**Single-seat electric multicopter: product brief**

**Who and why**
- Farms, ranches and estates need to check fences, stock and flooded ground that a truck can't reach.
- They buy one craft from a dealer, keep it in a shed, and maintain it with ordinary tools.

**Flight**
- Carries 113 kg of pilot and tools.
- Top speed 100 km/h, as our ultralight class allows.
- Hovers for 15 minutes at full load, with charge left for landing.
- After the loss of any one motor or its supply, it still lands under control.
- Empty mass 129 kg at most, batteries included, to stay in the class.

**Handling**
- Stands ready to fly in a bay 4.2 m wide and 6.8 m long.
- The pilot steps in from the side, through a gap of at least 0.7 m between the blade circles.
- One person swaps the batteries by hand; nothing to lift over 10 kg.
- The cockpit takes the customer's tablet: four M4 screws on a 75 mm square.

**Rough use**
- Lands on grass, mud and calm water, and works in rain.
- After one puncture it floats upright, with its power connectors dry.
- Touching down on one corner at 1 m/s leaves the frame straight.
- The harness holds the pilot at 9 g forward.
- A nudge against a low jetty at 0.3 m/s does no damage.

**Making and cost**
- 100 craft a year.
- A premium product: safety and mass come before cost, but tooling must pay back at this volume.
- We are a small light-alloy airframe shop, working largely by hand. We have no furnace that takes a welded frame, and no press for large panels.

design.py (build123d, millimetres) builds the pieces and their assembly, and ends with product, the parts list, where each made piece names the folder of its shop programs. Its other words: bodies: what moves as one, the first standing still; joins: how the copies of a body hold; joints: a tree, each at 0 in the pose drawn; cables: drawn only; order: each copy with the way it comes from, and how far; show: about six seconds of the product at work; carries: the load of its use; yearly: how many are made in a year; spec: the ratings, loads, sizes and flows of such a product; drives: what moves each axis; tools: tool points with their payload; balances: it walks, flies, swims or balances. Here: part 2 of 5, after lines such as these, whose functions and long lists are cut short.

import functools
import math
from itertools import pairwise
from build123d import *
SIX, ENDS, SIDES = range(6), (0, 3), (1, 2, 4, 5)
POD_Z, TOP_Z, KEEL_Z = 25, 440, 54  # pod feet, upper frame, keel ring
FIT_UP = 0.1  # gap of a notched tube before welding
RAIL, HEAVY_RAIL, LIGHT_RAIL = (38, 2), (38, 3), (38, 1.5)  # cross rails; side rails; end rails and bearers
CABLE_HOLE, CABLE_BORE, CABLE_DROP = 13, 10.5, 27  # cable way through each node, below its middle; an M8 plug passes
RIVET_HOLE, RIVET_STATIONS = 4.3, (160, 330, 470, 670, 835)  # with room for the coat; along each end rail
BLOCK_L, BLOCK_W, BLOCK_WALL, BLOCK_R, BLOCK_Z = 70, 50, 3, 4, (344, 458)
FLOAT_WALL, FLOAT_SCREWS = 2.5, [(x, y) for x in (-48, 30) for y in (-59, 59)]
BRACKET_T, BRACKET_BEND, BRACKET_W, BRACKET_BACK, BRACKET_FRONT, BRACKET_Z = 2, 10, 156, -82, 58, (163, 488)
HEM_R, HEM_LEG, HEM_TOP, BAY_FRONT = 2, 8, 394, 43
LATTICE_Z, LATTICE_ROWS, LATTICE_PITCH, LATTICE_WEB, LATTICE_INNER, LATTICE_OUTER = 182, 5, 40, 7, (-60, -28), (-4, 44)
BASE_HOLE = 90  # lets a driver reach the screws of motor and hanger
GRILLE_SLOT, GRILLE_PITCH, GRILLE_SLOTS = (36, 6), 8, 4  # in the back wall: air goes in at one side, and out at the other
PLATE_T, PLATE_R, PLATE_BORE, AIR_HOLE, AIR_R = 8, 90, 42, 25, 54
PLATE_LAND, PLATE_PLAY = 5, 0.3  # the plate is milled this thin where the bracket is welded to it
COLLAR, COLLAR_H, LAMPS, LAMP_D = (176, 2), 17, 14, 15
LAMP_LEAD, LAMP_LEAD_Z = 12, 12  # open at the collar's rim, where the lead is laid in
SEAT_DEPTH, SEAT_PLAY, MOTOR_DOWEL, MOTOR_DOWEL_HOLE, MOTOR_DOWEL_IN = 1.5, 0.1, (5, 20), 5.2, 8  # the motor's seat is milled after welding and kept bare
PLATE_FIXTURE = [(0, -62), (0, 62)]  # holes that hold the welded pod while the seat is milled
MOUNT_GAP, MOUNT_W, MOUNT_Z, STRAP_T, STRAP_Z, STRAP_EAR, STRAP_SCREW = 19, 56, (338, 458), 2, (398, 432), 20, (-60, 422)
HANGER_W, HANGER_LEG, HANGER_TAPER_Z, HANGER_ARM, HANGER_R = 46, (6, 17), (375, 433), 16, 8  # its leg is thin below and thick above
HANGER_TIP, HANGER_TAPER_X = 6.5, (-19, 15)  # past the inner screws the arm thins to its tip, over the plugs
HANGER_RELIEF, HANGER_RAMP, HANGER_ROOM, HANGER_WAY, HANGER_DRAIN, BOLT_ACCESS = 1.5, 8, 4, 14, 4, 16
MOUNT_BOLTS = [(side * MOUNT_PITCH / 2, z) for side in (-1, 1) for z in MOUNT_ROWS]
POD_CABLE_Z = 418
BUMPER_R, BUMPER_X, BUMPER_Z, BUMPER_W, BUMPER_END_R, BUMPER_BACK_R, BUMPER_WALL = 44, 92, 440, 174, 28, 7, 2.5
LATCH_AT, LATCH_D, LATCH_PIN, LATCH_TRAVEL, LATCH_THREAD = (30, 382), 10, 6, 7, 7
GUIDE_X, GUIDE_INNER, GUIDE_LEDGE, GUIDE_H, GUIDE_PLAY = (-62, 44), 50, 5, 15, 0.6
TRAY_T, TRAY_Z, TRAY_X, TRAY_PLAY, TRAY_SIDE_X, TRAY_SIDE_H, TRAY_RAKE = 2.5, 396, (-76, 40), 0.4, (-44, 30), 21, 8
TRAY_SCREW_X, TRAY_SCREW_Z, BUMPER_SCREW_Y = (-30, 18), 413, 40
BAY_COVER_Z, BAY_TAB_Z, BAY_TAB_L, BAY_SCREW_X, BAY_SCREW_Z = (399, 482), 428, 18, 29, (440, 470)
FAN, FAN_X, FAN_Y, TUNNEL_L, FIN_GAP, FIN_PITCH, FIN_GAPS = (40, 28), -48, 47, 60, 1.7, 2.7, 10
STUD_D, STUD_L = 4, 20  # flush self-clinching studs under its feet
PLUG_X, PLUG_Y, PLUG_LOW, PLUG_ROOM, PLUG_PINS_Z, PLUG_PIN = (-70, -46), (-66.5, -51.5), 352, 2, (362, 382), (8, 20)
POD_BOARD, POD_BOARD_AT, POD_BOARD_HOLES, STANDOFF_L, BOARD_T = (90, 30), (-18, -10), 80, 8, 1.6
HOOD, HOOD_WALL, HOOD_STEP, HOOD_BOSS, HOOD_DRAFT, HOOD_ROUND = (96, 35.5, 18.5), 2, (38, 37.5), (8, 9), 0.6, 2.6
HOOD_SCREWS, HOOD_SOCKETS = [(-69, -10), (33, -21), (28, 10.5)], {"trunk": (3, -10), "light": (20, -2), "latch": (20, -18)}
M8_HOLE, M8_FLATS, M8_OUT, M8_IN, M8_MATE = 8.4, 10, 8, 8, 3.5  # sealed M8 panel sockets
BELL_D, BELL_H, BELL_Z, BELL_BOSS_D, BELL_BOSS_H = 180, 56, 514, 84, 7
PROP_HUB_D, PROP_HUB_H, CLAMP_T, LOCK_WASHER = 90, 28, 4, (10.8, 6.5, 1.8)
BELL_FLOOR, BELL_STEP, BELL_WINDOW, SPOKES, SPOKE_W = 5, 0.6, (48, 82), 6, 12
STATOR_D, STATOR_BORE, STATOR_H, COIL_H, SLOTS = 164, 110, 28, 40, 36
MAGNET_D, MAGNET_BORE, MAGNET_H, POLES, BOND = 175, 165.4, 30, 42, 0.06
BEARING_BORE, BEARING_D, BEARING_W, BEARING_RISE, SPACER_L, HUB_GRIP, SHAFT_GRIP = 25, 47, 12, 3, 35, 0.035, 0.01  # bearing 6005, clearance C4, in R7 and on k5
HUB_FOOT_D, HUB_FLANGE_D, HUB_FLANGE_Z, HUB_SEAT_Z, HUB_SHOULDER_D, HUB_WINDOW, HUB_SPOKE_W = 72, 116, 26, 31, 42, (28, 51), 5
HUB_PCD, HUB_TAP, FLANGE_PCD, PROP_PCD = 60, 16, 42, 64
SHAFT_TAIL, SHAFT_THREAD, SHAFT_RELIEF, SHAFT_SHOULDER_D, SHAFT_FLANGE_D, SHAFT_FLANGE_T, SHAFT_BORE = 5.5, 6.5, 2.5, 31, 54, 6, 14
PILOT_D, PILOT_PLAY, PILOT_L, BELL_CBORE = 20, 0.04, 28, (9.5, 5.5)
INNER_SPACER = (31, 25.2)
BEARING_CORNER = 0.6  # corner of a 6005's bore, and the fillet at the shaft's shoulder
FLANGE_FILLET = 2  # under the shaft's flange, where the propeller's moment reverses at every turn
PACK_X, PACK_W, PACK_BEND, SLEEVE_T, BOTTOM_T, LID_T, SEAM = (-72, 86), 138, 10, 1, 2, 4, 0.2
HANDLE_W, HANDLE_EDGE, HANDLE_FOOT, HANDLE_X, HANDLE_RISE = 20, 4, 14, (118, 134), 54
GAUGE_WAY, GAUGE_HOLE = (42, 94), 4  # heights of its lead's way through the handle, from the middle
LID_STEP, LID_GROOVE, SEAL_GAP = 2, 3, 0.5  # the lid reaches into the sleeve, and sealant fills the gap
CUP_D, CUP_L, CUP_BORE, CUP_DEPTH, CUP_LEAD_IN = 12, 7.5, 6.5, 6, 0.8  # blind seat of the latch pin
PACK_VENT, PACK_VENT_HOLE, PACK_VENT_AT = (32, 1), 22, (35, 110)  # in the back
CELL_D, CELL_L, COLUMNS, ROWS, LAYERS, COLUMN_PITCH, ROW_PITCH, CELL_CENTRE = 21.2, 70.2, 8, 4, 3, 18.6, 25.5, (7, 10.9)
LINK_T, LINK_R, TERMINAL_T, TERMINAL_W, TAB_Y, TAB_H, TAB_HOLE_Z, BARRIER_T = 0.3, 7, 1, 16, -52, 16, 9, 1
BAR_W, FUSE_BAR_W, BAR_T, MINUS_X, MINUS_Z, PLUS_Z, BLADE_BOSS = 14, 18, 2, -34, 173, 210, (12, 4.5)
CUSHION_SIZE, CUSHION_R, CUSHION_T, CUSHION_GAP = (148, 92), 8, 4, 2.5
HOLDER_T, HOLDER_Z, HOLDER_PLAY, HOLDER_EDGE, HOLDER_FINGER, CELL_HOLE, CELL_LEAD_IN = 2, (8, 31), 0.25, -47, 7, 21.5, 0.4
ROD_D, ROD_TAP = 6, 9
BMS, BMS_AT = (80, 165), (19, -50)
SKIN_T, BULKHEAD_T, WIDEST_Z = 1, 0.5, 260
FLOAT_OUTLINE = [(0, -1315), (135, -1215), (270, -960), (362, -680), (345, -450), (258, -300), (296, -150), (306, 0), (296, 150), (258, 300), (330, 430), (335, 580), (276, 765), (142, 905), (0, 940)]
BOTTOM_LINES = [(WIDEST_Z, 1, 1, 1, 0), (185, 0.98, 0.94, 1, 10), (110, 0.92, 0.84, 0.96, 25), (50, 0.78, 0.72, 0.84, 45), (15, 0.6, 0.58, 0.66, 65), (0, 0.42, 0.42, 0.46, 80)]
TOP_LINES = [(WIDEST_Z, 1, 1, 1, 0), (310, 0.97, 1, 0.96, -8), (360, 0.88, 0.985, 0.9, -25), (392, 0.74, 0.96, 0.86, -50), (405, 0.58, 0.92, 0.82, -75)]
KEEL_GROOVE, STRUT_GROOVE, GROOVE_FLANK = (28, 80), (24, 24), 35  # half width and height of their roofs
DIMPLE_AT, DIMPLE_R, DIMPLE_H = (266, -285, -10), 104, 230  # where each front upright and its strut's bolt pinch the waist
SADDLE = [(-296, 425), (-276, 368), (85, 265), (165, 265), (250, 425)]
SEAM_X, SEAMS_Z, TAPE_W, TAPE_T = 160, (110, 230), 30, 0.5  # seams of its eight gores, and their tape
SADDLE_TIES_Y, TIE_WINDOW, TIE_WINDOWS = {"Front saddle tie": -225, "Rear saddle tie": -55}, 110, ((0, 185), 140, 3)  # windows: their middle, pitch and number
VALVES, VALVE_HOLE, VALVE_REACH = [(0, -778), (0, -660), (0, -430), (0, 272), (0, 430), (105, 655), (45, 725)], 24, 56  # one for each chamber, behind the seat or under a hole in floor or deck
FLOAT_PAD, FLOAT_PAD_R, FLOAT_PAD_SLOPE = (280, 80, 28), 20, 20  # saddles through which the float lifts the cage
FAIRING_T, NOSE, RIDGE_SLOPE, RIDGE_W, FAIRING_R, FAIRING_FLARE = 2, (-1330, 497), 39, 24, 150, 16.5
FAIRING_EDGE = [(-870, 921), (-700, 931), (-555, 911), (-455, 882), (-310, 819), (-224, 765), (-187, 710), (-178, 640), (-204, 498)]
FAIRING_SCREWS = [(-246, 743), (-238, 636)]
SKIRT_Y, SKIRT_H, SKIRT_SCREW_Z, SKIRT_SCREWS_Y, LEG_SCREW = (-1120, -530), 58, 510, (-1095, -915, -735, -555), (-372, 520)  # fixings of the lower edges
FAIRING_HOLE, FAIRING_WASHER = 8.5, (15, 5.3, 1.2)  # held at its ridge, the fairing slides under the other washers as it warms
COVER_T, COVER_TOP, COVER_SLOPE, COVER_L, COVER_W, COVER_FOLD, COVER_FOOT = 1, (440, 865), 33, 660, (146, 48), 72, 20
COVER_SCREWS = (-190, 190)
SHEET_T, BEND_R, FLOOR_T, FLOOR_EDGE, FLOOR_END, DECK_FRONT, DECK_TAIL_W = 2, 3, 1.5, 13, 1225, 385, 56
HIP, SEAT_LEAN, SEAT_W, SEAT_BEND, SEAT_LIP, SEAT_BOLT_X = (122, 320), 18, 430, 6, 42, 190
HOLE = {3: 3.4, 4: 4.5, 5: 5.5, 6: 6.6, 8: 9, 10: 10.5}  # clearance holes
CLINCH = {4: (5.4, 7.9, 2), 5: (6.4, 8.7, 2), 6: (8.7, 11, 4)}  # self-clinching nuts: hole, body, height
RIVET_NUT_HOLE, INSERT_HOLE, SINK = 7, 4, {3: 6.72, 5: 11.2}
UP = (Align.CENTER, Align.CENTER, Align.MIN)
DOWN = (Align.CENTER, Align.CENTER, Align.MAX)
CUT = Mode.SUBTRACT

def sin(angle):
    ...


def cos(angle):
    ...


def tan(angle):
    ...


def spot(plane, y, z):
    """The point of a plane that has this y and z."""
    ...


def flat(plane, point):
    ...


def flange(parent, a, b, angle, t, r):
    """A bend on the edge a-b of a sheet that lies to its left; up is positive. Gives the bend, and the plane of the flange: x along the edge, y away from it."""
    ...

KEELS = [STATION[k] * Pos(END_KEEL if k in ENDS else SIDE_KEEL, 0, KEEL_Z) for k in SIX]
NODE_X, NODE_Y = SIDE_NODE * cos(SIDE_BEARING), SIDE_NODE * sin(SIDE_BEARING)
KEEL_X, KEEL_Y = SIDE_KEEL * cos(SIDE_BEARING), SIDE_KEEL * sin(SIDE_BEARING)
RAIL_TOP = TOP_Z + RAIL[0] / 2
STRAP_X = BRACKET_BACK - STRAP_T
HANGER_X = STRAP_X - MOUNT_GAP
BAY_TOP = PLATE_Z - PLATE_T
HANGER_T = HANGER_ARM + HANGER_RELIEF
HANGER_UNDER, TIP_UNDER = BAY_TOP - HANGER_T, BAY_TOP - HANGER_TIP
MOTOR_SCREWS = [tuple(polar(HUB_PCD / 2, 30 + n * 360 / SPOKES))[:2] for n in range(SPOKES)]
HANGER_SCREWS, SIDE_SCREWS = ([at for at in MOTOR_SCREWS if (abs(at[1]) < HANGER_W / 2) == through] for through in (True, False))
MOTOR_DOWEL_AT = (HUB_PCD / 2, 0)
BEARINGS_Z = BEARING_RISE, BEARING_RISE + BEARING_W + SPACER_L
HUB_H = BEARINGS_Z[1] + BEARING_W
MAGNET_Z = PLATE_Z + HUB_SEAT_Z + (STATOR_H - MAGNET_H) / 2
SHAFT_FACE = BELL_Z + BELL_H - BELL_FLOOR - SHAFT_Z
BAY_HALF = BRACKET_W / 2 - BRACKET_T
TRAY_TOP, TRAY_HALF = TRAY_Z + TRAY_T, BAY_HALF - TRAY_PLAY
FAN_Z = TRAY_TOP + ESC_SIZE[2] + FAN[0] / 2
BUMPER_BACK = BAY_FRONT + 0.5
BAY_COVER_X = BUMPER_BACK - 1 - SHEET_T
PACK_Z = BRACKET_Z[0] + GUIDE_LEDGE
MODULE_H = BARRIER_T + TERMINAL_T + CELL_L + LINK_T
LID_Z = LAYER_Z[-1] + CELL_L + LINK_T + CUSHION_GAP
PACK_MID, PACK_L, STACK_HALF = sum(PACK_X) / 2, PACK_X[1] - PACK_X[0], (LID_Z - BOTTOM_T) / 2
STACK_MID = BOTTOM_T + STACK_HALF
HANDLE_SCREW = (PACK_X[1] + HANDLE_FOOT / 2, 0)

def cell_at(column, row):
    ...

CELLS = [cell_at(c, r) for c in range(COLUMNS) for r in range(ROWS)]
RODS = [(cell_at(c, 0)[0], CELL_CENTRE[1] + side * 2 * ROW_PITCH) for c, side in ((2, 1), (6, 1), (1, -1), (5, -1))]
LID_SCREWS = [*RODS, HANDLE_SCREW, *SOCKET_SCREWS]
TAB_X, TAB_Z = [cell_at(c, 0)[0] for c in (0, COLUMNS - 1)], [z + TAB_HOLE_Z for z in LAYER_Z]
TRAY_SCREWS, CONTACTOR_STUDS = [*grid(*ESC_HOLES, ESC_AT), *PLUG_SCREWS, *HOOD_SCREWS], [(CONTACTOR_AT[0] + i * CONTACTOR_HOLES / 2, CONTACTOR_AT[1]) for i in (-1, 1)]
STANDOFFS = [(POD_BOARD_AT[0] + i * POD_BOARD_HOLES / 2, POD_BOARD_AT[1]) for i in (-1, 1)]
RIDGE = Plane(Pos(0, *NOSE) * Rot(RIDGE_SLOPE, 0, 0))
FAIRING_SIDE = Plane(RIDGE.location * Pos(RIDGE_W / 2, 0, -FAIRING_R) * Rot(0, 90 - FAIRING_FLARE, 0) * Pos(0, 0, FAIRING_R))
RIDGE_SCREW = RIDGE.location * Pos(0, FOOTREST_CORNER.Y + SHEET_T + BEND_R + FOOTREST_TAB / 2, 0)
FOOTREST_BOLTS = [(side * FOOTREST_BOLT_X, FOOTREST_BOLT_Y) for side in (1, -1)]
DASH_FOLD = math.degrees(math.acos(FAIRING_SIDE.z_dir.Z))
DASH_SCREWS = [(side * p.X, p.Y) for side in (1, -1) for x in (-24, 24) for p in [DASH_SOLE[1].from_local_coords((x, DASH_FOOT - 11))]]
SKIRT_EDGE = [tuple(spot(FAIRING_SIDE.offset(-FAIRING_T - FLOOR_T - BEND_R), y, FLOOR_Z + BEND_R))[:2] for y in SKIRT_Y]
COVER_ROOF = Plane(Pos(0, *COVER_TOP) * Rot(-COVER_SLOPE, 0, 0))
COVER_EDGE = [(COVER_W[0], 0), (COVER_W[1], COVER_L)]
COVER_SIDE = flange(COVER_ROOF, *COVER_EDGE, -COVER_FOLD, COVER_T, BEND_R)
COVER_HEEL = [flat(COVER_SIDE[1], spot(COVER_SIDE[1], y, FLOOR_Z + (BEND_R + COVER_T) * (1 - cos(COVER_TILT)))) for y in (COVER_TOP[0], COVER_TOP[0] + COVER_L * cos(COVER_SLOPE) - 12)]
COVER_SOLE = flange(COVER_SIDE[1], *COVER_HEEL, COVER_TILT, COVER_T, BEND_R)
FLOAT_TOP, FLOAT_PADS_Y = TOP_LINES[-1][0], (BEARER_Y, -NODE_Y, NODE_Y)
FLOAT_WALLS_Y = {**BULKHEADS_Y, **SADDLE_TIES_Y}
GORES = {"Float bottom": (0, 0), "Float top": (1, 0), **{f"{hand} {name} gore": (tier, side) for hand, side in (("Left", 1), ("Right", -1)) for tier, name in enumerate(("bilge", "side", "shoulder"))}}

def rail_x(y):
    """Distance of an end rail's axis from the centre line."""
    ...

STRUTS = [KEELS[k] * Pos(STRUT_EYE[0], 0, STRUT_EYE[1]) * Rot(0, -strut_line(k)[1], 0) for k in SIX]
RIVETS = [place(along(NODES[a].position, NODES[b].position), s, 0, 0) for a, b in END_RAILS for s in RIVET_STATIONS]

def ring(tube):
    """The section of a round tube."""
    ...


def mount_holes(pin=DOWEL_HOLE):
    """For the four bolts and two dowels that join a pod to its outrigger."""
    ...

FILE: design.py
def bumper_body(inset):
    r, back = BUMPER_R - inset, BUMPER_BACK - BUMPER_X + inset
    with BuildPart() as body:
        with BuildSketch(Plane.XZ):
            Circle(r)
            Rectangle(-back, 2 * r, align=(Align.MAX, Align.CENTER))
        extrude(amount=BUMPER_W / 2 - inset, both=True)
        fillet([e for e in body.edges() if abs(e.center().Y) > BUMPER_W / 2 - inset - 0.1 and e.center().X > back + 0.1], BUMPER_END_R - inset)
        fillet(body.faces().sort_by(Axis.X)[0].edges(), BUMPER_BACK_R - inset)
    return body.part


def make_bumper():
    with BuildPart() as shell:
        add(bumper_body(0))
        add(bumper_body(BUMPER_WALL), mode=CUT)
        with Locations(*(Plane.ZY.offset(BUMPER_X - BUMPER_BACK) * Pos(0, y) for y in (-BUMPER_SCREW_Y, BUMPER_SCREW_Y))):
            Hole(RIVET_NUT_HOLE / 2, 10)
    return shell.part


def lattice(latch):
    """Windows of one side wall: a column of single triangles, and a column of pairs, whose last one may give way to the latch."""
    with BuildSketch() as windows:
        high, (a, b), (c, d) = LATTICE_PITCH - LATTICE_WEB, LATTICE_INNER, LATTICE_OUTER
        for n in range(LATTICE_ROWS):
            z = LATTICE_Z + n * LATTICE_PITCH
            Polygon((a, z), (b, z + 4), (b, z + high), align=None)
            Polygon((c, z), (d - 4, z), (c, z + high - 7), align=None)
            if n < LATTICE_ROWS - latch:
                Polygon((d, z + 7), (d, z + high), (c + 4, z + high), align=None)
        fillet(windows.vertices(), 1.2)
    return windows.sketch


def access_holes():
    """In back wall and strap: for the trunk, and for a driver to reach the four mount bolts; the upper ones' heads float in them."""
    with BuildSketch() as holes:
        with Locations(*MOUNT_BOLTS):
            Circle(BOLT_ACCESS / 2)
        with Locations((0, POD_CABLE_Z)):
            Circle(CABLE_HOLE / 2)
    return holes.sketch


def make_pod_bracket():
    """Hangs from the motor plate, and carries only its own pod's battery, electronics and float."""
    low, high = BRACKET_Z
    back, half = Plane.YZ.offset(BRACKET_BACK), BRACKET_W / 2 - BRACKET_T - BRACKET_BEND
    start = BRACKET_BACK + BRACKET_T + BRACKET_BEND
    edge = BRACKET_FRONT - HEM_R - BRACKET_T
    with BuildPart() as bracket:
        with BuildSketch(back):
            Polygon((0, low), (half, low), (half, high), (0, high), align=None)
        extrude(amount=BRACKET_T)
        bend, side = flange(back, (half, low), (half, high), 90, BRACKET_T, BRACKET_BEND)
        add(bend)
        wall = [flat(side, Vector(x, BRACKET_W / 2, z)) for x, z in ((start, low), (start, high), (BAY_FRONT, high), (BAY_FRONT, HEM_TOP), (edge, HEM_TOP), (edge, low))]
        with BuildSketch(side):
            Polygon(*wall, align=None)
        extrude(amount=BRACKET_T)
        bend, hem = flange(side, wall[5], wall[4], 180, BRACKET_T, HEM_R)
        add(bend)
        with BuildSketch(hem):
            Rectangle(HEM_TOP - low, HEM_LEG, align=(Align.CENTER, Align.MIN))
        extrude(amount=BRACKET_T)
        mirror(about=Plane.XZ)
        extrude(Plane.XZ * lattice(True), amount=BRACKET_W, mode=CUT)
        extrude(Plane.XZ * lattice(False), amount=-BRACKET_W, mode=CUT)
        with Locations(*(Plane.XZ * Pos(x, TRAY_SCREW_Z) for x in TRAY_SCREW_X), *(Plane.XZ * Pos(BAY_SCREW_X, z) for z in BAY_SCREW_Z)):
            Hole(HOLE[4] / 2)
        with Locations(Plane.XZ * Pos(STRAP_SCREW)):
            Hole(CLINCH[4][0] / 2)
        with Locations(Plane.XZ.offset(BRACKET_W / 2) * Pos(*LATCH_AT)):
            Hole(HOLE[LATCH_D] / 2, BRACKET_T)
        with BuildSketch(back):
            add(access_holes())
            with Locations((0, high)):  # way in for the hanger
                RectangleRounded(HANGER_W + 2 * HANGER_ROOM, 2 * (high - HANGER_UNDER + HANGER_ROOM + 1), HANGER_R)
            with Locations((FAN_Y, FAN_Z), (-FAN_Y, FAN_Z)), GridLocations(GRILLE_PITCH, 0, GRILLE_SLOTS, 1):
                SlotOverall(*GRILLE_SLOT, rotation=90)
        extrude(amount=BRACKET_T, mode=CUT)
    return bracket.part


def footprint(front):
    """The bracket's outline in plan."""
    with BuildSketch() as outline:
        with Locations((BRACKET_BACK, 0)):
            Rectangle(front - BRACKET_BACK, BRACKET_W, align=(Align.MIN, Align.CENTER))
        fillet(outline.vertices().group_by(Axis.X)[0], BRACKET_BEND + BRACKET_T)
    return outline.sketch


def make_base_plate():
    with BuildPart() as plate:
        with BuildSketch() as outline:
            add(footprint(BRACKET_FRONT))
            fillet(outline.vertices().group_by(Axis.X)[-1], 2)
            Circle(BASE_HOLE / 2, mode=CUT)
            with Locations(*FLOAT_SCREWS):
                Circle(HOLE[5] / 2, mode=CUT)
        extrude(amount=BRACKET_T)
    return plate.part


def plate_step():
    """The part of the motor plate that reaches down into the bracket, and locates it."""
    with BuildSketch() as step:
        add(footprint(2 * PLATE_R))
        offset(amount=-BRACKET_T - PLATE_PLAY, mode=Mode.REPLACE)
    return step.sketch


def motor_plate_blank():
    with BuildPart() as blank:
        with BuildSketch():
            add(footprint(BAY_FRONT))
            Circle(PLATE_R)
            Circle(PLATE_BORE / 2, mode=CUT)
            with Locations(*MOTOR_SCREWS, *PLATE_FIXTURE):
                Circle(HOLE[6] / 2, mode=CUT)
            with Locations(MOTOR_DOWEL_AT):
                Circle(MOTOR_DOWEL_HOLE / 2, mode=CUT)
            with PolarLocations(AIR_R, SPOKES):
                Circle(AIR_HOLE / 2, mode=CUT)
        extrude(amount=PLATE_T)
    return blank.part


def make_motor_plate():
    """Clamped between motor and hanger, bare on both faces. It passes the pulse of the propeller's moment on to the mass of the pod."""
    with BuildPart() as plate:
        add(motor_plate_blank())
        with BuildSketch():
            Rectangle(3 * PLATE_R, 3 * PLATE_R)
            add(plate_step(), mode=CUT)
        extrude(amount=PLATE_T - PLATE_LAND, mode=CUT)
        with Locations((0, 0, PLATE_T)):  # pilot of the motor's foot
            Cylinder((HUB_FOOT_D + SEAT_PLAY) / 2, SEAT_DEPTH, align=DOWN, mode=CUT)
    return plate.part


def make_light_collar():
    with BuildPart() as collar:
        extrude(ring(COLLAR), amount=COLLAR_H)
        with Locations(Plane.ZY.offset(COLLAR[0] / 2) * Pos(LAMP_LEAD_Z, 0)):
            Hole(LAMP_LEAD / 2, 10)
    return collar.part


def make_mount_strap():
    """Doubles the back wall where it meets the hanger's leg in a hard landing."""
    back, half = Plane.YZ.offset(STRAP_X), BRACKET_W / 2 - BRACKET_T - BRACKET_BEND
    (low, high), (foot, head) = STRAP_Z, MOUNT_Z
    with BuildPart() as strap:
        with BuildSketch(back) as cross:
            Polygon((0, foot), (MOUNT_W / 2, foot), (MOUNT_W / 2, low - 16), (half - 12, low), (half, low), (half, high), (half - 12, high), (MOUNT_W / 2, high + 6), (MOUNT_W / 2, head), (0, head), align=None)
            fillet([v for v in cross.vertices() if abs(v.X - MOUNT_W / 2) < 0.1], 5)
        extrude(amount=STRAP_T)
        bend, ear = flange(back, (half, low), (half, high), 90, STRAP_T, BRACKET_BEND + BRACKET_T)
        add(bend)
        with BuildSketch(ear):
            Polygon(((low - high) / 2, 0), ((high - low) / 2, 0), (-4, STRAP_EAR), ((low - high) / 2, STRAP_EAR), align=None)
        extrude(amount=STRAP_T)
        mirror(about=Plane.XZ)
        extrude(back * access_holes(), amount=STRAP_T, mode=CUT)
        with Locations(Plane.XZ * Pos(STRAP_SCREW)):
            Hole(HOLE[4] / 2)
    return strap.part

def hanger_section():
    """The leg lies on the tip block; the arm runs clear of the motor plate as far as the seat under the motor. Both are thickest between the upper bolts and the inner screws."""
    (thin, thick), (low, high), (inner, outer), seat, back = HANGER_LEG, HANGER_TAPER_Z, HANGER_TAPER_X, HUB_FOOT_D / 2, BAY_TOP - HANGER_RELIEF
    with BuildSketch() as side:
        Polygon(
            (HANGER_X, BLOCK_Z[0]), (HANGER_X + thin, BLOCK_Z[0]), (HANGER_X + thin, low), (HANGER_X + thick, high), (HANGER_X + thick, HANGER_UNDER),
            (inner, HANGER_UNDER), (outer, TIP_UNDER), (seat, TIP_UNDER), (seat, BAY_TOP), (-seat, BAY_TOP), (-seat - HANGER_RAMP, back), (HANGER_X, back), align=None,
        )
        fillet(side.vertices().sort_by_distance((HANGER_X + thick, HANGER_UNDER))[0], HANGER_R)
        fillet([side.vertices().sort_by_distance(at)[0] for at in ((HANGER_X + thin, low), (outer, TIP_UNDER), (-seat - HANGER_RAMP, back), (HANGER_X, back))], 3 * HANGER_R)
    return side.sketch


def make_pod_hanger():
    """Takes thrust, torque and the rigid propeller's moment (146 N m twice a turn) from the motor's own screws to the tip block, past every weld of the pod.

    Arm and leg bear the whole pulse in fatigue. A pod rocks on them more slowly than the blades pass, so its mass spares the cage most of that pulse.
    Its seat closes the motor plate's bore under the shaft nut.
    """
    with BuildPart() as hanger:
        extrude(Plane.XZ * hanger_section(), amount=HANGER_W / 2, both=True)
        with BuildSketch(Plane.YZ.offset(HANGER_X)):
            add(mount_holes())
            with Locations((0, POD_CABLE_Z)):
                Circle(HANGER_WAY / 2)
        extrude(amount=HANGER_LEG[1], mode=CUT)
        for d, holes in ((HOLE[6], HANGER_SCREWS), (MOTOR_DOWEL_HOLE, [MOTOR_DOWEL_AT]), (HANGER_DRAIN, [(0, 0)])):
            with Locations(*((x, y, BAY_TOP) for x, y in holes)):
                Hole(d / 2, HANGER_T)
    return hanger.part


GUIDE_SECTION = [(GUIDE_INNER, 0), (BAY_HALF - GUIDE_PLAY, 0), (BAY_HALF - GUIDE_PLAY, GUIDE_H), (PACK_W / 2 + GUIDE_PLAY, GUIDE_H), (PACK_W / 2 + GUIDE_PLAY, GUIDE_LEDGE), (GUIDE_INNER, GUIDE_LEDGE)]
GUIDE_MID, GUIDE_L = sum(GUIDE_X) / 2, GUIDE_X[1] - GUIDE_X[0]


def make_battery_guide():
    with BuildPart() as guide:
        with BuildSketch(Plane.YZ):
            Polygon(*GUIDE_SECTION, align=None)
        extrude(amount=GUIDE_L / 2, both=True)
        with Locations(*((x - GUIDE_MID, y, GUIDE_LEDGE) for x, y in FLOAT_SCREWS if y > 0)):
            CounterSinkHole(HOLE[5] / 2, SINK[5] / 2, GUIDE_LEDGE, 90)
    return guide.part


def make_electronics_tray():
    """Its narrower floor enters the bracket first, and the raked flanges follow."""
    floor, t = Plane.XY.offset(TRAY_Z), TRAY_T
    half, (back, front), (a, b) = TRAY_HALF - 2 * t, TRAY_X, TRAY_SIDE_X
    with BuildPart() as tray:
        with BuildSketch(floor):
            Polygon((back, 0), (front, 0), (front, half), (back + TRAY_RAKE, half), (back, half - t), align=None)
        extrude(amount=t)
        bend, wall = flange(floor, (b, half), (a, half), 90, t, t)
        add(bend)
        with BuildSketch(wall):
            Polygon(((a - b) / 2, 0), ((b - a) / 2, 0), ((b - a) / 2, TRAY_SIDE_H), ((a - b) / 2 + TRAY_RAKE, TRAY_SIDE_H), align=None)
        extrude(amount=t)
        mirror(about=Plane.XZ)
        with BuildSketch(floor):
            with Locations((PLUG_X[1] + 0.3, PLUG_Y[1] + 0.3)):
                Rectangle(40, 40, align=(Align.MAX, Align.MAX))
            with Locations(*STANDOFFS):
                Circle(2.1)
            with Locations(*CONTACTOR_STUDS):
                Circle(STUD_D / 2)
        extrude(amount=t, mode=CUT)
        with Locations(*(Pos(x, y, TRAY_Z) * Rot(180, 0, 0) for x, y in TRAY_SCREWS)):
            CounterSinkHole(HOLE[3] / 2, SINK[3] / 2, t, 90)
        with Locations(*(Plane.XZ * Pos(x, TRAY_SCREW_Z) for x in TRAY_SCREW_X)):
            Hole(CLINCH[4][0] / 2)
    return tray.part


def make_bay_cover():
    """Carries the bumper, and goes on when the pod is wired."""
    front, half, (low, high) = Plane.YZ.offset(BAY_COVER_X), TRAY_HALF - 2 * SHEET_T, BAY_COVER_Z
    with BuildPart() as cover:
        with BuildSketch(front):
            Polygon((0, low), (half - 2 * SHEET_T, low), (half, BAY_TAB_Z), (half, high), (0, high), align=None)
            with Locations((BUMPER_SCREW_Y, BUMPER_Z)):
                Circle(HOLE[5] / 2, mode=CUT)
        extrude(amount=SHEET_T)
        bend, tab = flange(front, (half, BAY_TAB_Z), (half, high), -90, SHEET_T, SHEET_T)
        add(bend)
        with BuildSketch(tab):
            Trapezoid(high - BAY_TAB_Z, BAY_TAB_L, 80, align=(Align.CENTER, Align.MIN))
            with Locations(*(flat(tab, Vector(BAY_SCREW_X, half, z)) for z in BAY_SCREW_Z)):
                Circle(CLINCH[4][0] / 2, mode=CUT)
        extrude(amount=SHEET_T)
        mirror(about=Plane.XZ)
    return cover.part


HOOD_FRONT, HOOD_INLET_Z = POD_BOARD_AT[0] + HOOD[0] / 2, HOOD[2] + 9
HOOD_INLET = Pos(HOOD_FRONT - HOOD_STEP[0] + HOOD_INLET_Z * tan(HOOD_DRAFT), POD_BOARD_AT[1], HOOD_INLET_Z) * Rot(0, -90, 0)


def hood_block(front, long, high, inset):
    with BuildPart() as block:
        with BuildSketch():
            with Locations((front - long / 2, POD_BOARD_AT[1])):
                RectangleRounded(long - 2 * inset, HOOD[1] - 2 * inset, 2 * HOOD_WALL - inset)
        extrude(amount=high - inset, taper=HOOD_DRAFT)
        fillet(block.edges().group_by(Axis.Z)[-1], HOOD_ROUND - inset)
    return block.part


def hood_body(inset):
    with BuildPart() as body:
        add(hood_block(HOOD_FRONT - HOOD_STEP[0] / 2, HOOD[0] - HOOD_STEP[0] / 2, HOOD[2], inset))
        add(hood_block(HOOD_FRONT, *HOOD_STEP, inset))
    return body.part


def hood_boss():
    d, high = HOOD_BOSS
    return turned([(0, 0), (d / 2, 0), (d / 2 - high * tan(HOOD_DRAFT), high), (0, high)])


def make_board_hood():
    """Low at the back, where the leads of its own pod come in; its sockets stand at the bay's mouth."""
    with BuildPart() as hood:
        add(hood_body(0))
        with Locations(*HOOD_SCREWS):
            add(hood_boss())
            Cone(INSERT_HOLE / 2, INSERT_HOLE / 2 - HOOD_BOSS[1] * tan(HOOD_DRAFT), HOOD_BOSS[1], align=UP, mode=CUT)  # for M3 heat-set inserts
        add(hood_body(HOOD_WALL), mode=CUT)
        with Locations(*((x, y, HOOD_STEP[1]) for x, y in HOOD_SOCKETS.values())):
            Hole(M8_HOLE / 2, HOOD_WALL)
        with Locations(HOOD_INLET):
            Cylinder(CABLE_HOLE / 2, 4 * HOOD_WALL, mode=CUT)
    return hood.part


def bare_board(size, holes):
    with BuildPart() as board:
        with BuildSketch():
            RectangleRounded(*size, 2)
            for at in holes:
                with Locations(at):
                    Circle(1.6, mode=CUT)
        extrude(amount=BOARD_T)
    return board.part


def make_pod_board():
    return bare_board(POD_BOARD, [(i * POD_BOARD_HOLES / 2, 0) for i in (-1, 1)])


# ---------------------------------------------------------------- motor

def turned(profile):
    """A solid of revolution from (radius, z) corners."""
    with BuildPart() as part:
        with BuildSketch(Plane.XZ):
            Polygon(*profile, align=None)
        revolve(axis=Axis.Z)
    return part.part


def window(radii, spoke, corner):
    """One of the openings between spokes, about +x."""
    with BuildSketch() as opening:
        Circle(radii[1])
        Circle(radii[0], mode=CUT)
        apex = spoke / 2 / sin(180 / SPOKES)
        Polygon((apex, 0), (apex + 200, -200 * tan(180 / SPOKES)), (apex + 200, 200 * tan(180 / SPOKES)), align=None, mode=Mode.INTERSECT)
        fillet([v for v in opening.vertices() if abs(v.Y) > 1], corner)
    return opening.sketch


def hub_window():
    return window(HUB_WINDOW, HUB_SPOKE_W, 6.5)


def bell_window():
    return window(BELL_WINDOW, SPOKE_W, 6.5)


HUB_SEAT_R, HUB_BORE_R = (STATOR_BORE - BOND) / 2, (BEARING_D - HUB_GRIP) / 2
HUB_BASE = [(HUB_FOOT_D / 2 - 0.4, -SEAT_DEPTH), (HUB_FOOT_D / 2, 0.4 - SEAT_DEPTH), (HUB_FOOT_D / 2, HUB_FLANGE_Z), (HUB_FLANGE_D / 2, HUB_FLANGE_Z)]
HUB_HEAD = [(HUB_SEAT_R - 1, HUB_H), (HUB_SEAT_R, HUB_H - 1), (HUB_SEAT_R, HUB_SEAT_Z), (HUB_FLANGE_D / 2, HUB_SEAT_Z)]
HUB_LOWER_BORE = [(HUB_BORE_R + 0.5, -SEAT_DEPTH), (HUB_BORE_R, 0.5 - SEAT_DEPTH), *((r, BEARINGS_Z[0] + BEARING_W) for r in (HUB_BORE_R, HUB_SHOULDER_D / 2))]
HUB_UPPER_BORE = [(HUB_BORE_R + 0.5, HUB_H), (HUB_BORE_R, HUB_H - 0.5), *((r, BEARINGS_Z[1]) for r in (HUB_BORE_R, HUB_SHOULDER_D / 2))]


def make_stator_hub():
    """Each bearing goes in from its own end, against the shoulder between them. Shrunk in with retaining compound, it keeps its grip to 80 C, and the bond holds it beyond."""
    with BuildPart() as hub:
        add(turned([*HUB_BASE, *HUB_HEAD[::-1], *HUB_UPPER_BORE, *HUB_LOWER_BORE[::-1]]))
        with BuildSketch(Plane.XY.offset(HUB_FLANGE_Z - 0.5)):
            with PolarLocations(0, SPOKES):
                add(hub_window())
        extrude(amount=HUB_H, mode=CUT)
        with Locations(*((x, y, -SEAT_DEPTH) for x, y in MOTOR_SCREWS)):
            Cylinder(3, HUB_TAP + SEAT_DEPTH, align=UP, mode=CUT)  # M6
            Cylinder(2.5, HUB_TAP + SEAT_DEPTH + 3, align=UP, mode=CUT)
        with Locations((*MOTOR_DOWEL_AT, -SEAT_DEPTH)):
            Cylinder(MOTOR_DOWEL[0] / 2, MOTOR_DOWEL_IN + 2, align=UP, mode=CUT)
    return hub.part


BELL_TOP, BELL_SEAT_R, BELL_SEAT_Z = BELL_H + BELL_BOSS_H, (MAGNET_D + BOND) / 2, MAGNET_Z + MAGNET_H - BELL_Z
BELL_OUTSIDE = [(BELL_BOSS_D / 2 - 0.5, BELL_TOP), (BELL_BOSS_D / 2, BELL_TOP - 0.5), (BELL_BOSS_D / 2, BELL_H), (BELL_D / 2 - 1.5, BELL_H), (BELL_D / 2, BELL_H - 1.5), (BELL_D / 2, 0)]
BELL_INSIDE = [(BELL_SEAT_R + 0.6, 0), (BELL_SEAT_R, 0.6), (BELL_SEAT_R, BELL_SEAT_Z), (BELL_SEAT_R - BELL_STEP, BELL_SEAT_Z), (BELL_SEAT_R - BELL_STEP, BELL_H - BELL_FLOOR), (PILOT_D / 2, BELL_H - BELL_FLOOR), (PILOT_D / 2, BELL_TOP)]


def make_rotor_bell():
    with BuildPart() as bell:
        add(turned([*BELL_OUTSIDE, *BELL_INSIDE]))
        with BuildSketch(Plane.XY.offset(BELL_H)):
            with PolarLocations(0, SPOKES):
                add(bell_window())
        extrude(amount=-BELL_FLOOR, mode=CUT)
        with Locations((0, 0, BELL_TOP)):
            with PolarLocations(FLANGE_PCD / 2, SPOKES):
                CounterBoreHole(HOLE[5] / 2, BELL_CBORE[0] / 2, BELL_CBORE[1], BELL_BOSS_H + BELL_FLOOR)
            with PolarLocations(PROP_PCD / 2, SPOKES, 30):
                Hole(3, BELL_BOSS_H + BELL_FLOOR)  # M6
    return bell.part


SHAFT_R, PILOT_R, SHAFT_L, SHAFT_SEAT = BEARING_BORE / 2, (PILOT_D - PILOT_PLAY) / 2, SHAFT_FACE + PILOT_L, SHAFT_TAIL + HUB_H
JOURNAL_R, JOURNAL_Z = SHAFT_R + SHAFT_GRIP / 2, SHAFT_THREAD + SHAFT_RELIEF
SHAFT_LOWER = [(SHAFT_R - 1, 0), (SHAFT_R, 1), (SHAFT_R, SHAFT_THREAD), (JOURNAL_R, JOURNAL_Z), (JOURNAL_R, SHAFT_SEAT), (SHAFT_SHOULDER_D / 2, SHAFT_SEAT), (SHAFT_SHOULDER_D / 2, SHAFT_FACE - SHAFT_FLANGE_T), (SHAFT_FLANGE_D / 2, SHAFT_FACE - SHAFT_FLANGE_T)]
SHAFT_UPPER = [(PILOT_R - 1, SHAFT_L), (PILOT_R, SHAFT_L - 1), (PILOT_R, SHAFT_FACE), (SHAFT_FLANGE_D / 2, SHAFT_FACE)]
RELIEF_R = SHAFT_R - 1.15


def make_rotor_shaft():
    """Its nut is tightened to 60 N m, so that inner rings and spacer stay clamped to the shoulder and share the bending."""
    with BuildPart() as shaft:
        add(turned([(SHAFT_BORE / 2, 0), *SHAFT_LOWER, *SHAFT_UPPER[::-1], (SHAFT_BORE / 2, SHAFT_L)]))
        for z, radius in ((SHAFT_SEAT, BEARING_CORNER), (SHAFT_FACE - SHAFT_FLANGE_T, FLANGE_FILLET)):
            fillet(shaft.edges().filter_by(GeomType.CIRCLE).filter_by_position(Axis.Z, z - 0.1, z + 0.1).sort_by(SortBy.RADIUS)[0], radius)
        extrude(Pos(0, 0, SHAFT_THREAD) * ring((2 * SHAFT_R + 2, SHAFT_R + 1 - RELIEF_R)), amount=SHAFT_RELIEF, mode=CUT)  # relief of the M25 x 1.5 thread
        with Locations((0, 0, SHAFT_FACE)):
            with PolarLocations(FLANGE_PCD / 2, SPOKES):
                Hole(2.5, SHAFT_FLANGE_T)  # M5
    return shaft.part


def make_inner_spacer():
    """As long as the hub's shoulder."""
    with BuildPart() as spacer:
        Cylinder(INNER_SPACER[0] / 2, SPACER_L, align=UP)
        Hole(INNER_SPACER[1] / 2)
    return spacer.part


def make_propeller_clamp():
    """Closed in the middle, it keeps rain out of the hollow shaft."""
    with BuildPart() as plate:
        Cylinder(BELL_BOSS_D / 2, CLAMP_T, align=UP)
        with PolarLocations(PROP_PCD / 2, SPOKES, 30):
            Hole(HOLE[6] / 2)
    return plate.part


# ---------------------------------------------------------------- battery

def pack_outline(inset):
    with BuildSketch() as outline:
        with Locations((PACK_MID, 0)):
            RectangleRounded(PACK_L - 2 * inset, PACK_W - 2 * inset, PACK_BEND + SLEEVE_T - inset)
    return outline.sketch


def make_battery_sleeve():
    with BuildPart() as sleeve:
        with BuildSketch(Plane.XY.offset(BOTTOM_T)):
            add(pack_outline(0))
            add(pack_outline(SLEEVE_T), mode=CUT)
            with Locations((PACK_X[0], 0)):
                Rectangle(6, SEAM, mode=CUT)
        extrude(amount=LID_Z + LID_STEP - BOTTOM_T)
        with Locations((PACK_X[0] + PACK_BEND + 4, PLUG_Y[1] + PLUG_ROOM, PLUG_LOW - PACK_Z - PLUG_ROOM)):  # way in for the plug
            Box(30, 30, 60, align=(Align.MAX, Align.MAX, Align.MIN), mode=CUT)
        for at, d in ((CUP_AT, CUP_D + 2 * FIT_UP), (VENT_AT, PACK_VENT_HOLE), (Plane.YZ.offset(PACK_X[1]) * Pos(0, STACK_MID + GAUGE_WAY[1]), GAUGE_HOLE)):
            with Locations(at):
                Hole(d / 2, 3)
    return sleeve.part


CUP_AT = Plane.XZ.offset(PACK_W / 2) * Pos(LATCH_AT[0], LATCH_AT[1] - PACK_Z)
VENT_AT = Plane((PACK_X[0], *PACK_VENT_AT), z_dir=(-1, 0, 0)).location


def make_latch_cup():
    return turned([(0, -CUP_L), (CUP_D / 2, -CUP_L), (CUP_D / 2, 0), (CUP_BORE / 2 + CUP_LEAD_IN, 0), (CUP_BORE / 2, -CUP_LEAD_IN), (CUP_BORE / 2, -CUP_DEPTH), (0, -CUP_DEPTH)])


def end_outline():
    """Of bottom and lid, with an ear for the handle."""
    with BuildSketch() as outline:
        add(pack_outline(0))
        with Locations((PACK_X[1], 0)):
            RectangleRounded(2 * HANDLE_FOOT, HANDLE_W, HANDLE_EDGE)
    return outline.sketch


def make_battery_bottom():
    """Welded to the sleeve all round, it makes a tub without a joint under water."""
    with BuildPart() as plate:
        with BuildSketch():
            add(end_outline())
            with Locations(*RODS):
                Circle(ROD_D / 2 + FIT_UP, mode=CUT)
            with Locations(HANDLE_SCREW):
                Circle(HOLE[3] / 2, mode=CUT)
        extrude(amount=BOTTOM_T)
    return plate.part


def make_battery_lid():
    with BuildPart() as lid:
        with BuildSketch():
            add(end_outline())
            with Locations((PLUG_X[1] + 0.3, PLUG_Y[1] + PLUG_ROOM)):
                Rectangle(40, 40, align=(Align.MAX, Align.MAX), mode=CUT)
        extrude(amount=LID_T)
        with BuildSketch():
            add(pack_outline(SLEEVE_T + SEAL_GAP - LID_GROOVE))
            add(pack_outline(SLEEVE_T + SEAL_GAP), mode=CUT)
        extrude(amount=LID_STEP, mode=CUT)
        with Locations(*((x, y, LID_T) for x, y in LID_SCREWS)):
            CounterSinkHole(HOLE[3] / 2, SINK[3] / 2, LID_T, 90)
    return lid.part


def handle_outline():
    root, heel, (inner, outer) = PACK_X[1] + 0.2, PACK_X[1] + HANDLE_FOOT, HANDLE_X
    with BuildSketch() as side:
        Polygon((root, STACK_HALF), (heel, STACK_HALF), (heel, STACK_HALF - 10), (outer, STACK_HALF - HANDLE_RISE), (outer, 0), (inner, 0), (inner, STACK_HALF - HANDLE_RISE - 6), (root, STACK_HALF - 26), align=None)
        mirror(about=Plane.XZ)
        fillet([v for v in side.vertices() if v.X > heel + 1 and abs(v.Y) > 1], 18)
        fillet([v for v in side.vertices() if abs(v.X - heel) < 0.1 and abs(v.Y) < STACK_HALF - 1], 8)
    return side.sketch


GAUGE_LEAD = [Vector(x, 0, z) for x, z in zip((HANDLE_X[1], PACK_X[1]), GAUGE_WAY)]


def make_battery_handle():
    with BuildPart() as handle:
        extrude(Plane.XZ * handle_outline(), amount=HANDLE_W / 2, both=True)
        fillet([e for e in handle.edges() if abs(e.center().Y) > HANDLE_W / 2 - 0.1], HANDLE_EDGE)
        with Locations(*(Rot(a, 0, 0) * Pos(*HANDLE_SCREW, STACK_HALF) for a in (0, 180))):
            Hole(INSERT_HOLE / 2, ROD_TAP)  # for M3 heat-set inserts
        with Locations(Plane(GAUGE_LEAD[0], z_dir=GAUGE_LEAD[0] - GAUGE_LEAD[1])):
            Hole(GAUGE_HOLE / 2)
    return handle.part


def make_stack_rod():
    with BuildPart() as rod:
        Cylinder(ROD_D / 2, LID_Z, align=DOWN)
        chamfer(rod.edges().filter_by(GeomType.CIRCLE).sort_by(Axis.Z)[-1], 0.5)
        Hole(1.5, ROD_TAP)  # M3
        Hole(1.25, ROD_TAP + 2)
    return rod.part


def make_cell_holder():
    """Its holes leave a bond line round each cell, and lead in from below. Two fingers guide the board, and stand against the sleeve."""
    with BuildPart() as holder:
        with BuildSketch():
            with Locations((PACK_MID, HOLDER_EDGE)):
                Rectangle(PACK_L, PACK_W, align=(Align.CENTER, Align.MIN))
            with Locations(BMS_AT), GridLocations(BMS[0] - 1, 0, 2, 1):
                Rectangle(HOLDER_FINGER, 40)
            add(pack_outline(SLEEVE_T + HOLDER_PLAY), mode=Mode.INTERSECT)
            with Locations(*CELLS):
                Circle(CELL_HOLE / 2, mode=CUT)
            with Locations(*RODS):
                Circle(ROD_D / 2 + 0.15, mode=CUT)
            with Locations(BMS_AT):
                Rectangle(BMS[0] + 0.6, BOARD_T + 0.4, mode=CUT)
        extrude(amount=HOLDER_T)
        with Locations(*CELLS):
            Cone(CELL_HOLE / 2 + CELL_LEAD_IN * tan(30), CELL_HOLE / 2, CELL_LEAD_IN, align=UP, mode=CUT)
    return holder.part


def make_fire_barrier():
    with BuildPart() as barrier:
        with BuildSketch():
            with Locations((PACK_MID, TAB_Y + 0.5)):
                Rectangle(PACK_L, PACK_W, align=(Align.CENTER, Align.MIN))
            add(pack_outline(SLEEVE_T + SEAL_GAP), mode=Mode.INTERSECT)
            with Locations((BMS_AT[0], HOLDER_EDGE)):
                Rectangle(BMS[0] + 4, 20, align=(Align.CENTER, Align.MAX), mode=CUT)
            with Locations(*RODS):
                Circle(ROD_D / 2 + 0.25, mode=CUT)
        extrude(amount=BARRIER_T)
    return barrier.part


COLUMN_L = (ROWS - 1) * ROW_PITCH
LINK_SKEW = ROW_PITCH / 2 / COLUMN_PITCH
LINK_OUTLINE = [(i * (COLUMN_PITCH / 2 + LINK_R), i * (COLUMN_PITCH / 2 + LINK_R) * LINK_SKEW + j * (COLUMN_L / 2 + LINK_R * math.hypot(1, LINK_SKEW))) for i, j in ((-1, -1), (1, -1), (1, 1), (-1, 1))]


def bus_bar(*path, holes, wide=BAR_W):
    """A flat bar along a path; its ends have holes of these diameters."""
    with BuildPart() as bar:
        with BuildSketch():
            for a, b in pairwise(map(Vector, path)):
                SlotCenterPoint((a + b) / 2, b, wide)
            for at, d in zip((path[0], path[-1]), holes):
                with Locations(at):
                    Circle(d / 2, mode=CUT)
        extrude(amount=BAR_T)
    return bar.part


def make_series_strip():
    """Bolted from a module's terminal to that of the module above."""
    return bus_bar((0, 0), (0, MODULE_H), holes=(HOLE[5], HOLE[5]))


def make_series_link():
    """Joins two neighbouring groups."""
    with BuildPart() as link:
        with BuildSketch() as outline:
            Polygon(*LINK_OUTLINE, align=None)
            fillet(outline.vertices(), LINK_R)
        extrude(amount=LINK_T)
    return link.part


def make_cell_terminal():  # coined thin where it is welded, which isn't drawn
    """Lies under the first or the last group of a module, and turns up beside it."""
    root, end = TAB_Y + 2 * TERMINAL_T, cell_at(1, ROWS - 1)[1] + 5
    with BuildPart() as strip:
        with BuildSketch() as outline:
            with Locations((0, root)):
                Rectangle(TERMINAL_W, end - root, align=(Align.CENTER, Align.MIN))
            fillet(outline.vertices().group_by(Axis.Y)[-1], 5)
        extrude(amount=TERMINAL_T)
        bend, tab = flange(Plane.XY, (-TERMINAL_W / 2, root), (TERMINAL_W / 2, root), 90, TERMINAL_T, TERMINAL_T)
        add(bend)
        with BuildSketch(tab):
            Rectangle(TERMINAL_W, TAB_H, align=(Align.CENTER, Align.MIN))
            with Locations((0, TAB_HOLE_Z - TERMINAL_T)):
                Circle(CLINCH[5][0] / 2, mode=CUT)
        extrude(amount=TERMINAL_T)
    return strip.part


def make_minus_terminal():
    """From the lowest module to the socket."""
    return bus_bar((TAB_X[0], TAB_Z[0]), (MINUS_X, TAB_Z[0]), (MINUS_X, MINUS_Z), holes=(HOLE[5], CLINCH[5][0]))


def make_plus_terminal():
    """From the highest module to the fuse, whose other end is bolted on the socket."""
    return bus_bar((TAB_X[1], TAB_Z[-1]), (TAB_X[1], PLUS_Z), holes=(HOLE[5], CLINCH[6][0]), wide=FUSE_BAR_W)


def make_cell_cushion():
    with BuildPart() as pad:
        with BuildSketch():
            with Locations(CELL_CENTRE):
                RectangleRounded(*CUSHION_SIZE, CUSHION_R)
        extrude(amount=CUSHION_T)
    return pad.part


def make_battery_board():
    return bare_board(BMS, [])


# ---------------------------------------------------------------- belly float

def waterline(z, wide, bow, stern, slope, inset):
    """The float's outline at one height, inset square to the skin."""
    half = [Vector(x * wide, y * (bow if y < 0 else stern)) for x, y in FLOAT_OUTLINE]
    points = half + [Vector(-p.X, p.Y) for p in half[-2:0:-1]]
    inward = [Vector(0, 0, 1).cross(points[(i + 1) % len(points)] - points[i - 1]).normalized() for i in range(len(points))]
    lift = Vector(0, 0, z + inset * sin(slope))
    return Wire([Edge.make_spline([p + n * inset * cos(slope) + lift for p, n in zip(points, inward)], periodic=True, parameters=list(range(len(points) + 1)))])


def keel_groove(grow):
    """The crease that the keel ring presses into the float."""
    (half, roof), corners = KEEL_GROOVE, [(k.position.X, k.position.Y) for k in KEELS]
    with BuildPart() as groove:
        for side, mode in ((1, Mode.ADD), (-1, CUT)):
            for z in (-10, roof + grow):
                with BuildSketch(Plane.XY.offset(z)):
                    Polygon(*corners, align=None)
                    offset(amount=side * (half + grow / cos(GROOVE_FLANK) + (roof - z) * tan(GROOVE_FLANK)), kind=Kind.INTERSECTION)
            loft(ruled=True, mode=mode)
    return groove.part


def cross_groove(y, grow):
    """The crease of a cross tube of the keel."""
    (half, roof), low = KEEL_GROOVE, -10
    wide = lambda z: half + grow / cos(GROOVE_FLANK) + (roof - z) * tan(GROOVE_FLANK)
    with BuildPart() as groove:
        with BuildSketch(Plane.YZ):
            Polygon((y + wide(low), low), (y + wide(roof + grow), roof + grow), (y - wide(roof + grow), roof + grow), (y - wide(low), low), align=None)
        extrude(amount=KEEL_X, both=True)
    return groove.part


def strut_groove(k, grow):
    """The crease of an end strut."""
    half, roof = STRUT_GROOVE
    with BuildPart() as groove:
        with BuildSketch(Plane(STRUTS[k] * Plane.YZ.location).offset(-70)):
            wide = lambda z: half + grow / cos(GROOVE_FLANK) + (roof - z) * tan(GROOVE_FLANK)
            Polygon((wide(-130), -130), (wide(roof + grow), roof + grow), (-wide(roof + grow), roof + grow), (-wide(-130), -130), align=None)
        extrude(amount=1000)
    return groove.part

@functools.cache
def float_bottom_body(inset):
    with BuildPart() as body:
        add(Solid.make_loft([waterline(*line, inset) for line in BOTTOM_LINES]))
        for groove in (keel_groove(inset) + [cross_groove(side * KEEL_Y, inset) for side in (1, -1)], *(strut_groove(k, inset) for k in ENDS)):
            add(groove, mode=CUT)
        with Locations(*((side * DIMPLE_AT[0], *DIMPLE_AT[1:]) for side in (1, -1))):
            Cone(DIMPLE_R + inset, 2 + inset, DIMPLE_H, align=UP, mode=CUT)
    return body.part


def saddle(grow):
    with BuildSketch() as room:
        Polygon(*SADDLE, align=None)
        fillet([v for v in room.vertices() if v.Y < FLOAT_TOP], 40)
        if grow:
            offset(amount=grow)
    return room.sketch


@functools.cache
def float_top_body(inset):
    with BuildPart() as body:
        add(Solid.make_loft([waterline(*line, inset) for line in TOP_LINES]))
        extrude(Plane.YZ * saddle(inset), amount=500, both=True, mode=CUT)
    return body.part


@functools.cache
def float_shell(inset):
    return Shell([f for body in (float_bottom_body, float_top_body) for f in body(inset).faces() if not (f.geom_type == GeomType.PLANE and abs(f.center().Z - WIDEST_Z) < 0.01)])


def float_body(inset):
    return Solid(float_shell(inset)).fix()


@functools.cache
def cloth(outer, inner):
    """One thickness all round the float, between two insets."""
    return float_body(outer) - float_body(inner)


def band(x, z, y=(-1500, 1500)):
    """All that lies between two planes across each axis."""
    spans = [sorted(pair) for pair in (x, y, z)]
    return Pos(*(sum(pair) / 2 for pair in spans)) * Box(*(b - a for a, b in spans), mode=Mode.PRIVATE)


def gore_room(tier, side):
    """Bottom and top lie on the centre line; bilge, side and shoulder lie one above the other beside them."""
    levels = (-10, *(SEAMS_Z if side else (WIDEST_Z,)), FLOAT_TOP + 10)
    return band((side * SEAM_X, side * 400) if side else (-SEAM_X, SEAM_X), levels[tier:tier + 2])


def gore(name):
    """A narrow panel of the skin, from bow to stern, as it sits: the creases are folds that the tubes press into it."""
    with BuildPart() as panel:
        add(cloth(0, SKIN_T))
        add(gore_room(*GORES[name]), mode=Mode.INTERSECT)
    return panel.part


def make_float_top():
    with BuildPart() as panel:
        add(gore("Float top"))
        with Locations(*((x, y, FLOAT_TOP) for x, y in VALVES)):
            Hole(VALVE_HOLE / 2, 5)
    return panel.part


def make_seam_tape():
    """Laps both gores at every seam."""
    lap = lambda at: (at - TAPE_W / 2, at + TAPE_W / 2)
    with BuildPart() as tape:
        for side in (1, -1):
            add(band(lap(side * SEAM_X), (-10, FLOAT_TOP + 10)))
            add([band((side * SEAM_X, side * 400), lap(z)) for z in SEAMS_Z])
            add(band((-SEAM_X, SEAM_X), lap(WIDEST_Z), (side * NODE_Y, side * 1500)))
        add(cloth(-TAPE_T, 0), mode=Mode.INTERSECT)
    return tape.part


def float_section(y, inset=SKIN_T + TAPE_T):
    """The float's inside at one station, seen from the bow."""
    across = Plane.XZ.offset(-y)
    with BuildPart():
        halves = [face for body in (float_bottom_body, float_top_body) for face in section(body(inset), across).faces()]
    with BuildSketch() as outline:
        add([across.to_local_coords(face) for face in halves])
    return outline.sketch


def wall_tape(name):
    """Folded to an angle all round a bulkhead or tie: one leg laps the wall, the other the skin."""
    y, leg = FLOAT_WALLS_Y[name], TAPE_W / 2
    slab = lambda start, end: band((-400, 400), (-10, FLOAT_TOP + 10), (y + BULKHEAD_T / 2 + start, y + BULKHEAD_T / 2 + end))
    with BuildPart() as tape:
        add(float_body(SKIN_T) & slab(0, leg))
        add(float_body(SKIN_T + TAPE_T) & slab(TAPE_T, leg + 1), mode=CUT)
        extrude(Plane.XZ.offset(-y) * offset(float_section(y), -leg, mode=Mode.PRIVATE), amount=2, both=True, mode=CUT)
    return tape.part


def bulkhead(name):
    """An airtight wall across the float. Its seven chambers are smallest at the stern: with any one flat, the laden craft trims less than 3 degrees, and still water stays below the battery plugs, but perhaps by only 4 mm, so a ripple wets one."""
    with BuildPart() as wall:
        extrude(float_section(FLOAT_WALLS_Y[name]), amount=BULKHEAD_T / 2, both=True)
    return wall.part


def saddle_tie(name):
    """A wall with windows: it holds the saddle down against the pressure, clear of the seat."""
    at, pitch, count = TIE_WINDOWS
    with BuildPart() as wall:
        add(bulkhead(name))
        with Locations(at), GridLocations(pitch, 0, count, 1):
            Hole(TIE_WINDOW / 2)
    return wall.part


def make_float_pad():
    with BuildPart() as pad:
        with BuildSketch():
            RectangleRounded(*FLOAT_PAD[:2], FLOAT_PAD_R)
        extrude(amount=FLOAT_PAD[2], taper=FLOAT_PAD_SLOPE)
        with Locations(Pos(0, 0, TOP_Z - FLOAT_TOP) * Rot(0, 90, 0)):
            Hole(RAIL[0] / 2)
    return pad.part


# ---------------------------------------------------------------- covers and cockpit

def make_fairing():
    with BuildPart() as former:
        with BuildSketch(Plane(RIDGE.location * Plane.XZ.location)) as section:
            shoulder = RIDGE_W / 2 + FAIRING_R * tan((90 - FAIRING_FLARE) / 2)
            Polygon((shoulder, 0), (-shoulder, 0), (-shoulder - 900 * tan(FAIRING_FLARE), -900), (shoulder + 900 * tan(FAIRING_FLARE), -900), align=None)
            fillet(section.vertices().group_by(Axis.Y)[-1], FAIRING_R)
        extrude(amount=-1400)
        with BuildSketch(Plane.YZ):
            with BuildLine():
                Spline(*FAIRING_EDGE)
                Polyline(FAIRING_EDGE[-1], (NOSE[0] - 50, FAIRING_EDGE[-1][1]), (NOSE[0] - 50, FAIRING_EDGE[0][1]), FAIRING_EDGE[0])
            make_face()
        extrude(amount=500, both=True, mode=Mode.INTERSECT)
    outside = [f for f in former.faces() if f.geom_type in (GeomType.PLANE, GeomType.CYLINDER) and abs(f.normal_at().dot(RIDGE.y_dir)) < 1e-4]
    with BuildPart() as fairing:
        add(Solid.thicken(Shell(outside), -FAIRING_T))
        with Locations(RIDGE_SCREW):
            Hole(HOLE[5] / 2, FAIRING_T + 1)
        with Locations(*FAIRING_FIXINGS, *LEG_FIXINGS, *SKIRT_FIXINGS):
            Hole(FAIRING_HOLE / 2, FAIRING_T + 1)
    return fairing.part


def side_fixings(screws):
    """Places on the fairing's left side, and then on its right, from their y and z."""
    return [Plane((side * p.X, p.Y, p.Z), z_dir=(side * n.X, n.Y, n.Z)).location for side in (1, -1) for p, n in ((spot(FAIRING_SIDE, *at), FAIRING_SIDE.z_dir) for at in screws)]


FAIRING_FIXINGS, LEG_FIXINGS, SKIRT_FIXINGS = side_fixings(FAIRING_SCREWS), side_fixings([LEG_SCREW]), side_fixings([(y, SKIRT_SCREW_Z) for y in SKIRT_SCREWS_Y])


def make_rear_cover():
    (bend, side), (heel, sole) = COVER_SIDE, COVER_SOLE
    edge = math.dist(*COVER_EDGE) / 2
    with BuildPart() as cover:
        with BuildSketch(COVER_ROOF):
            Polygon((0, 0), *COVER_EDGE, (0, COVER_L), align=None)
        extrude(amount=COVER_T)
        add([bend, heel])
        with BuildSketch(side):
            Polygon((-edge, 0), (edge, 0), *COVER_HEEL, align=None)
        extrude(amount=COVER_T)
        with BuildSketch(sole):
            Rectangle(math.dist(*COVER_HEEL), COVER_FOOT, align=(Align.CENTER, Align.MIN))
            with Locations(*((x, COVER_FOOT / 2) for x in COVER_SCREWS)):
                Circle(HOLE[4] / 2, mode=CUT)
        extrude(amount=COVER_T)
        mirror(about=Plane.YZ)
    return cover.part


def rail_edge(y):
    """Half the width of a plate that lies on the end rails."""
    return rail_x(y) + FLOOR_EDGE


def make_floor_plate():
    """Turned up at each side, to hold the fairing's lower edge."""
    bend, skirt = flange(Plane.XY, *SKIRT_EDGE, 180 - DASH_FOLD, FLOOR_T, BEND_R)
    with BuildPart() as floor:
        with BuildSketch() as outline:
            Polygon((0, 18 - NODE_Y), (0, -FLOOR_END), (rail_edge(FLOOR_END), -FLOOR_END), *SKIRT_EDGE, (rail_edge(DECK_FRONT), -DECK_FRONT + 4), (NODE_X - 40, -DECK_FRONT + 10), (NODE_X - 48, 18 - NODE_Y), align=None)
            fillet([v for v in outline.vertices() if v.X > 1 and not SKIRT_Y[0] - 1 < v.Y < SKIRT_Y[1] + 1], 5)
        extrude(amount=FLOOR_T)
        add(bend)
        with BuildSketch(skirt):
            Trapezoid(math.dist(*SKIRT_EDGE), SKIRT_H, 80, align=(Align.CENTER, Align.MIN))
            with Locations(*(flat(skirt, at.position - Vector(0, 0, RAIL_TOP)) for at in SKIRT_FIXINGS if at.position.X > 0)):
                Circle(CLINCH[5][0] / 2, mode=CUT)
        extrude(amount=FLOOR_T)
        mirror(about=Plane.YZ)
        with BuildSketch():
            for d, holes in (
                (RIVET_HOLE, [(p.X, p.Y) for p in RIVETS if p.Y < 0]), (CLINCH[5][0], DASH_SCREWS), (VALVE_REACH, [at for at in VALVES if at[1] < 0]),
                (HOLE[6], [*FOOTREST_BOLTS, *((side * SEAT_BOLT_X, -NODE_Y) for side in (1, -1))]),
            ):
                with Locations(*holes):
                    Circle(d / 2)
        extrude(amount=FLOOR_T, mode=CUT)
    return floor.part
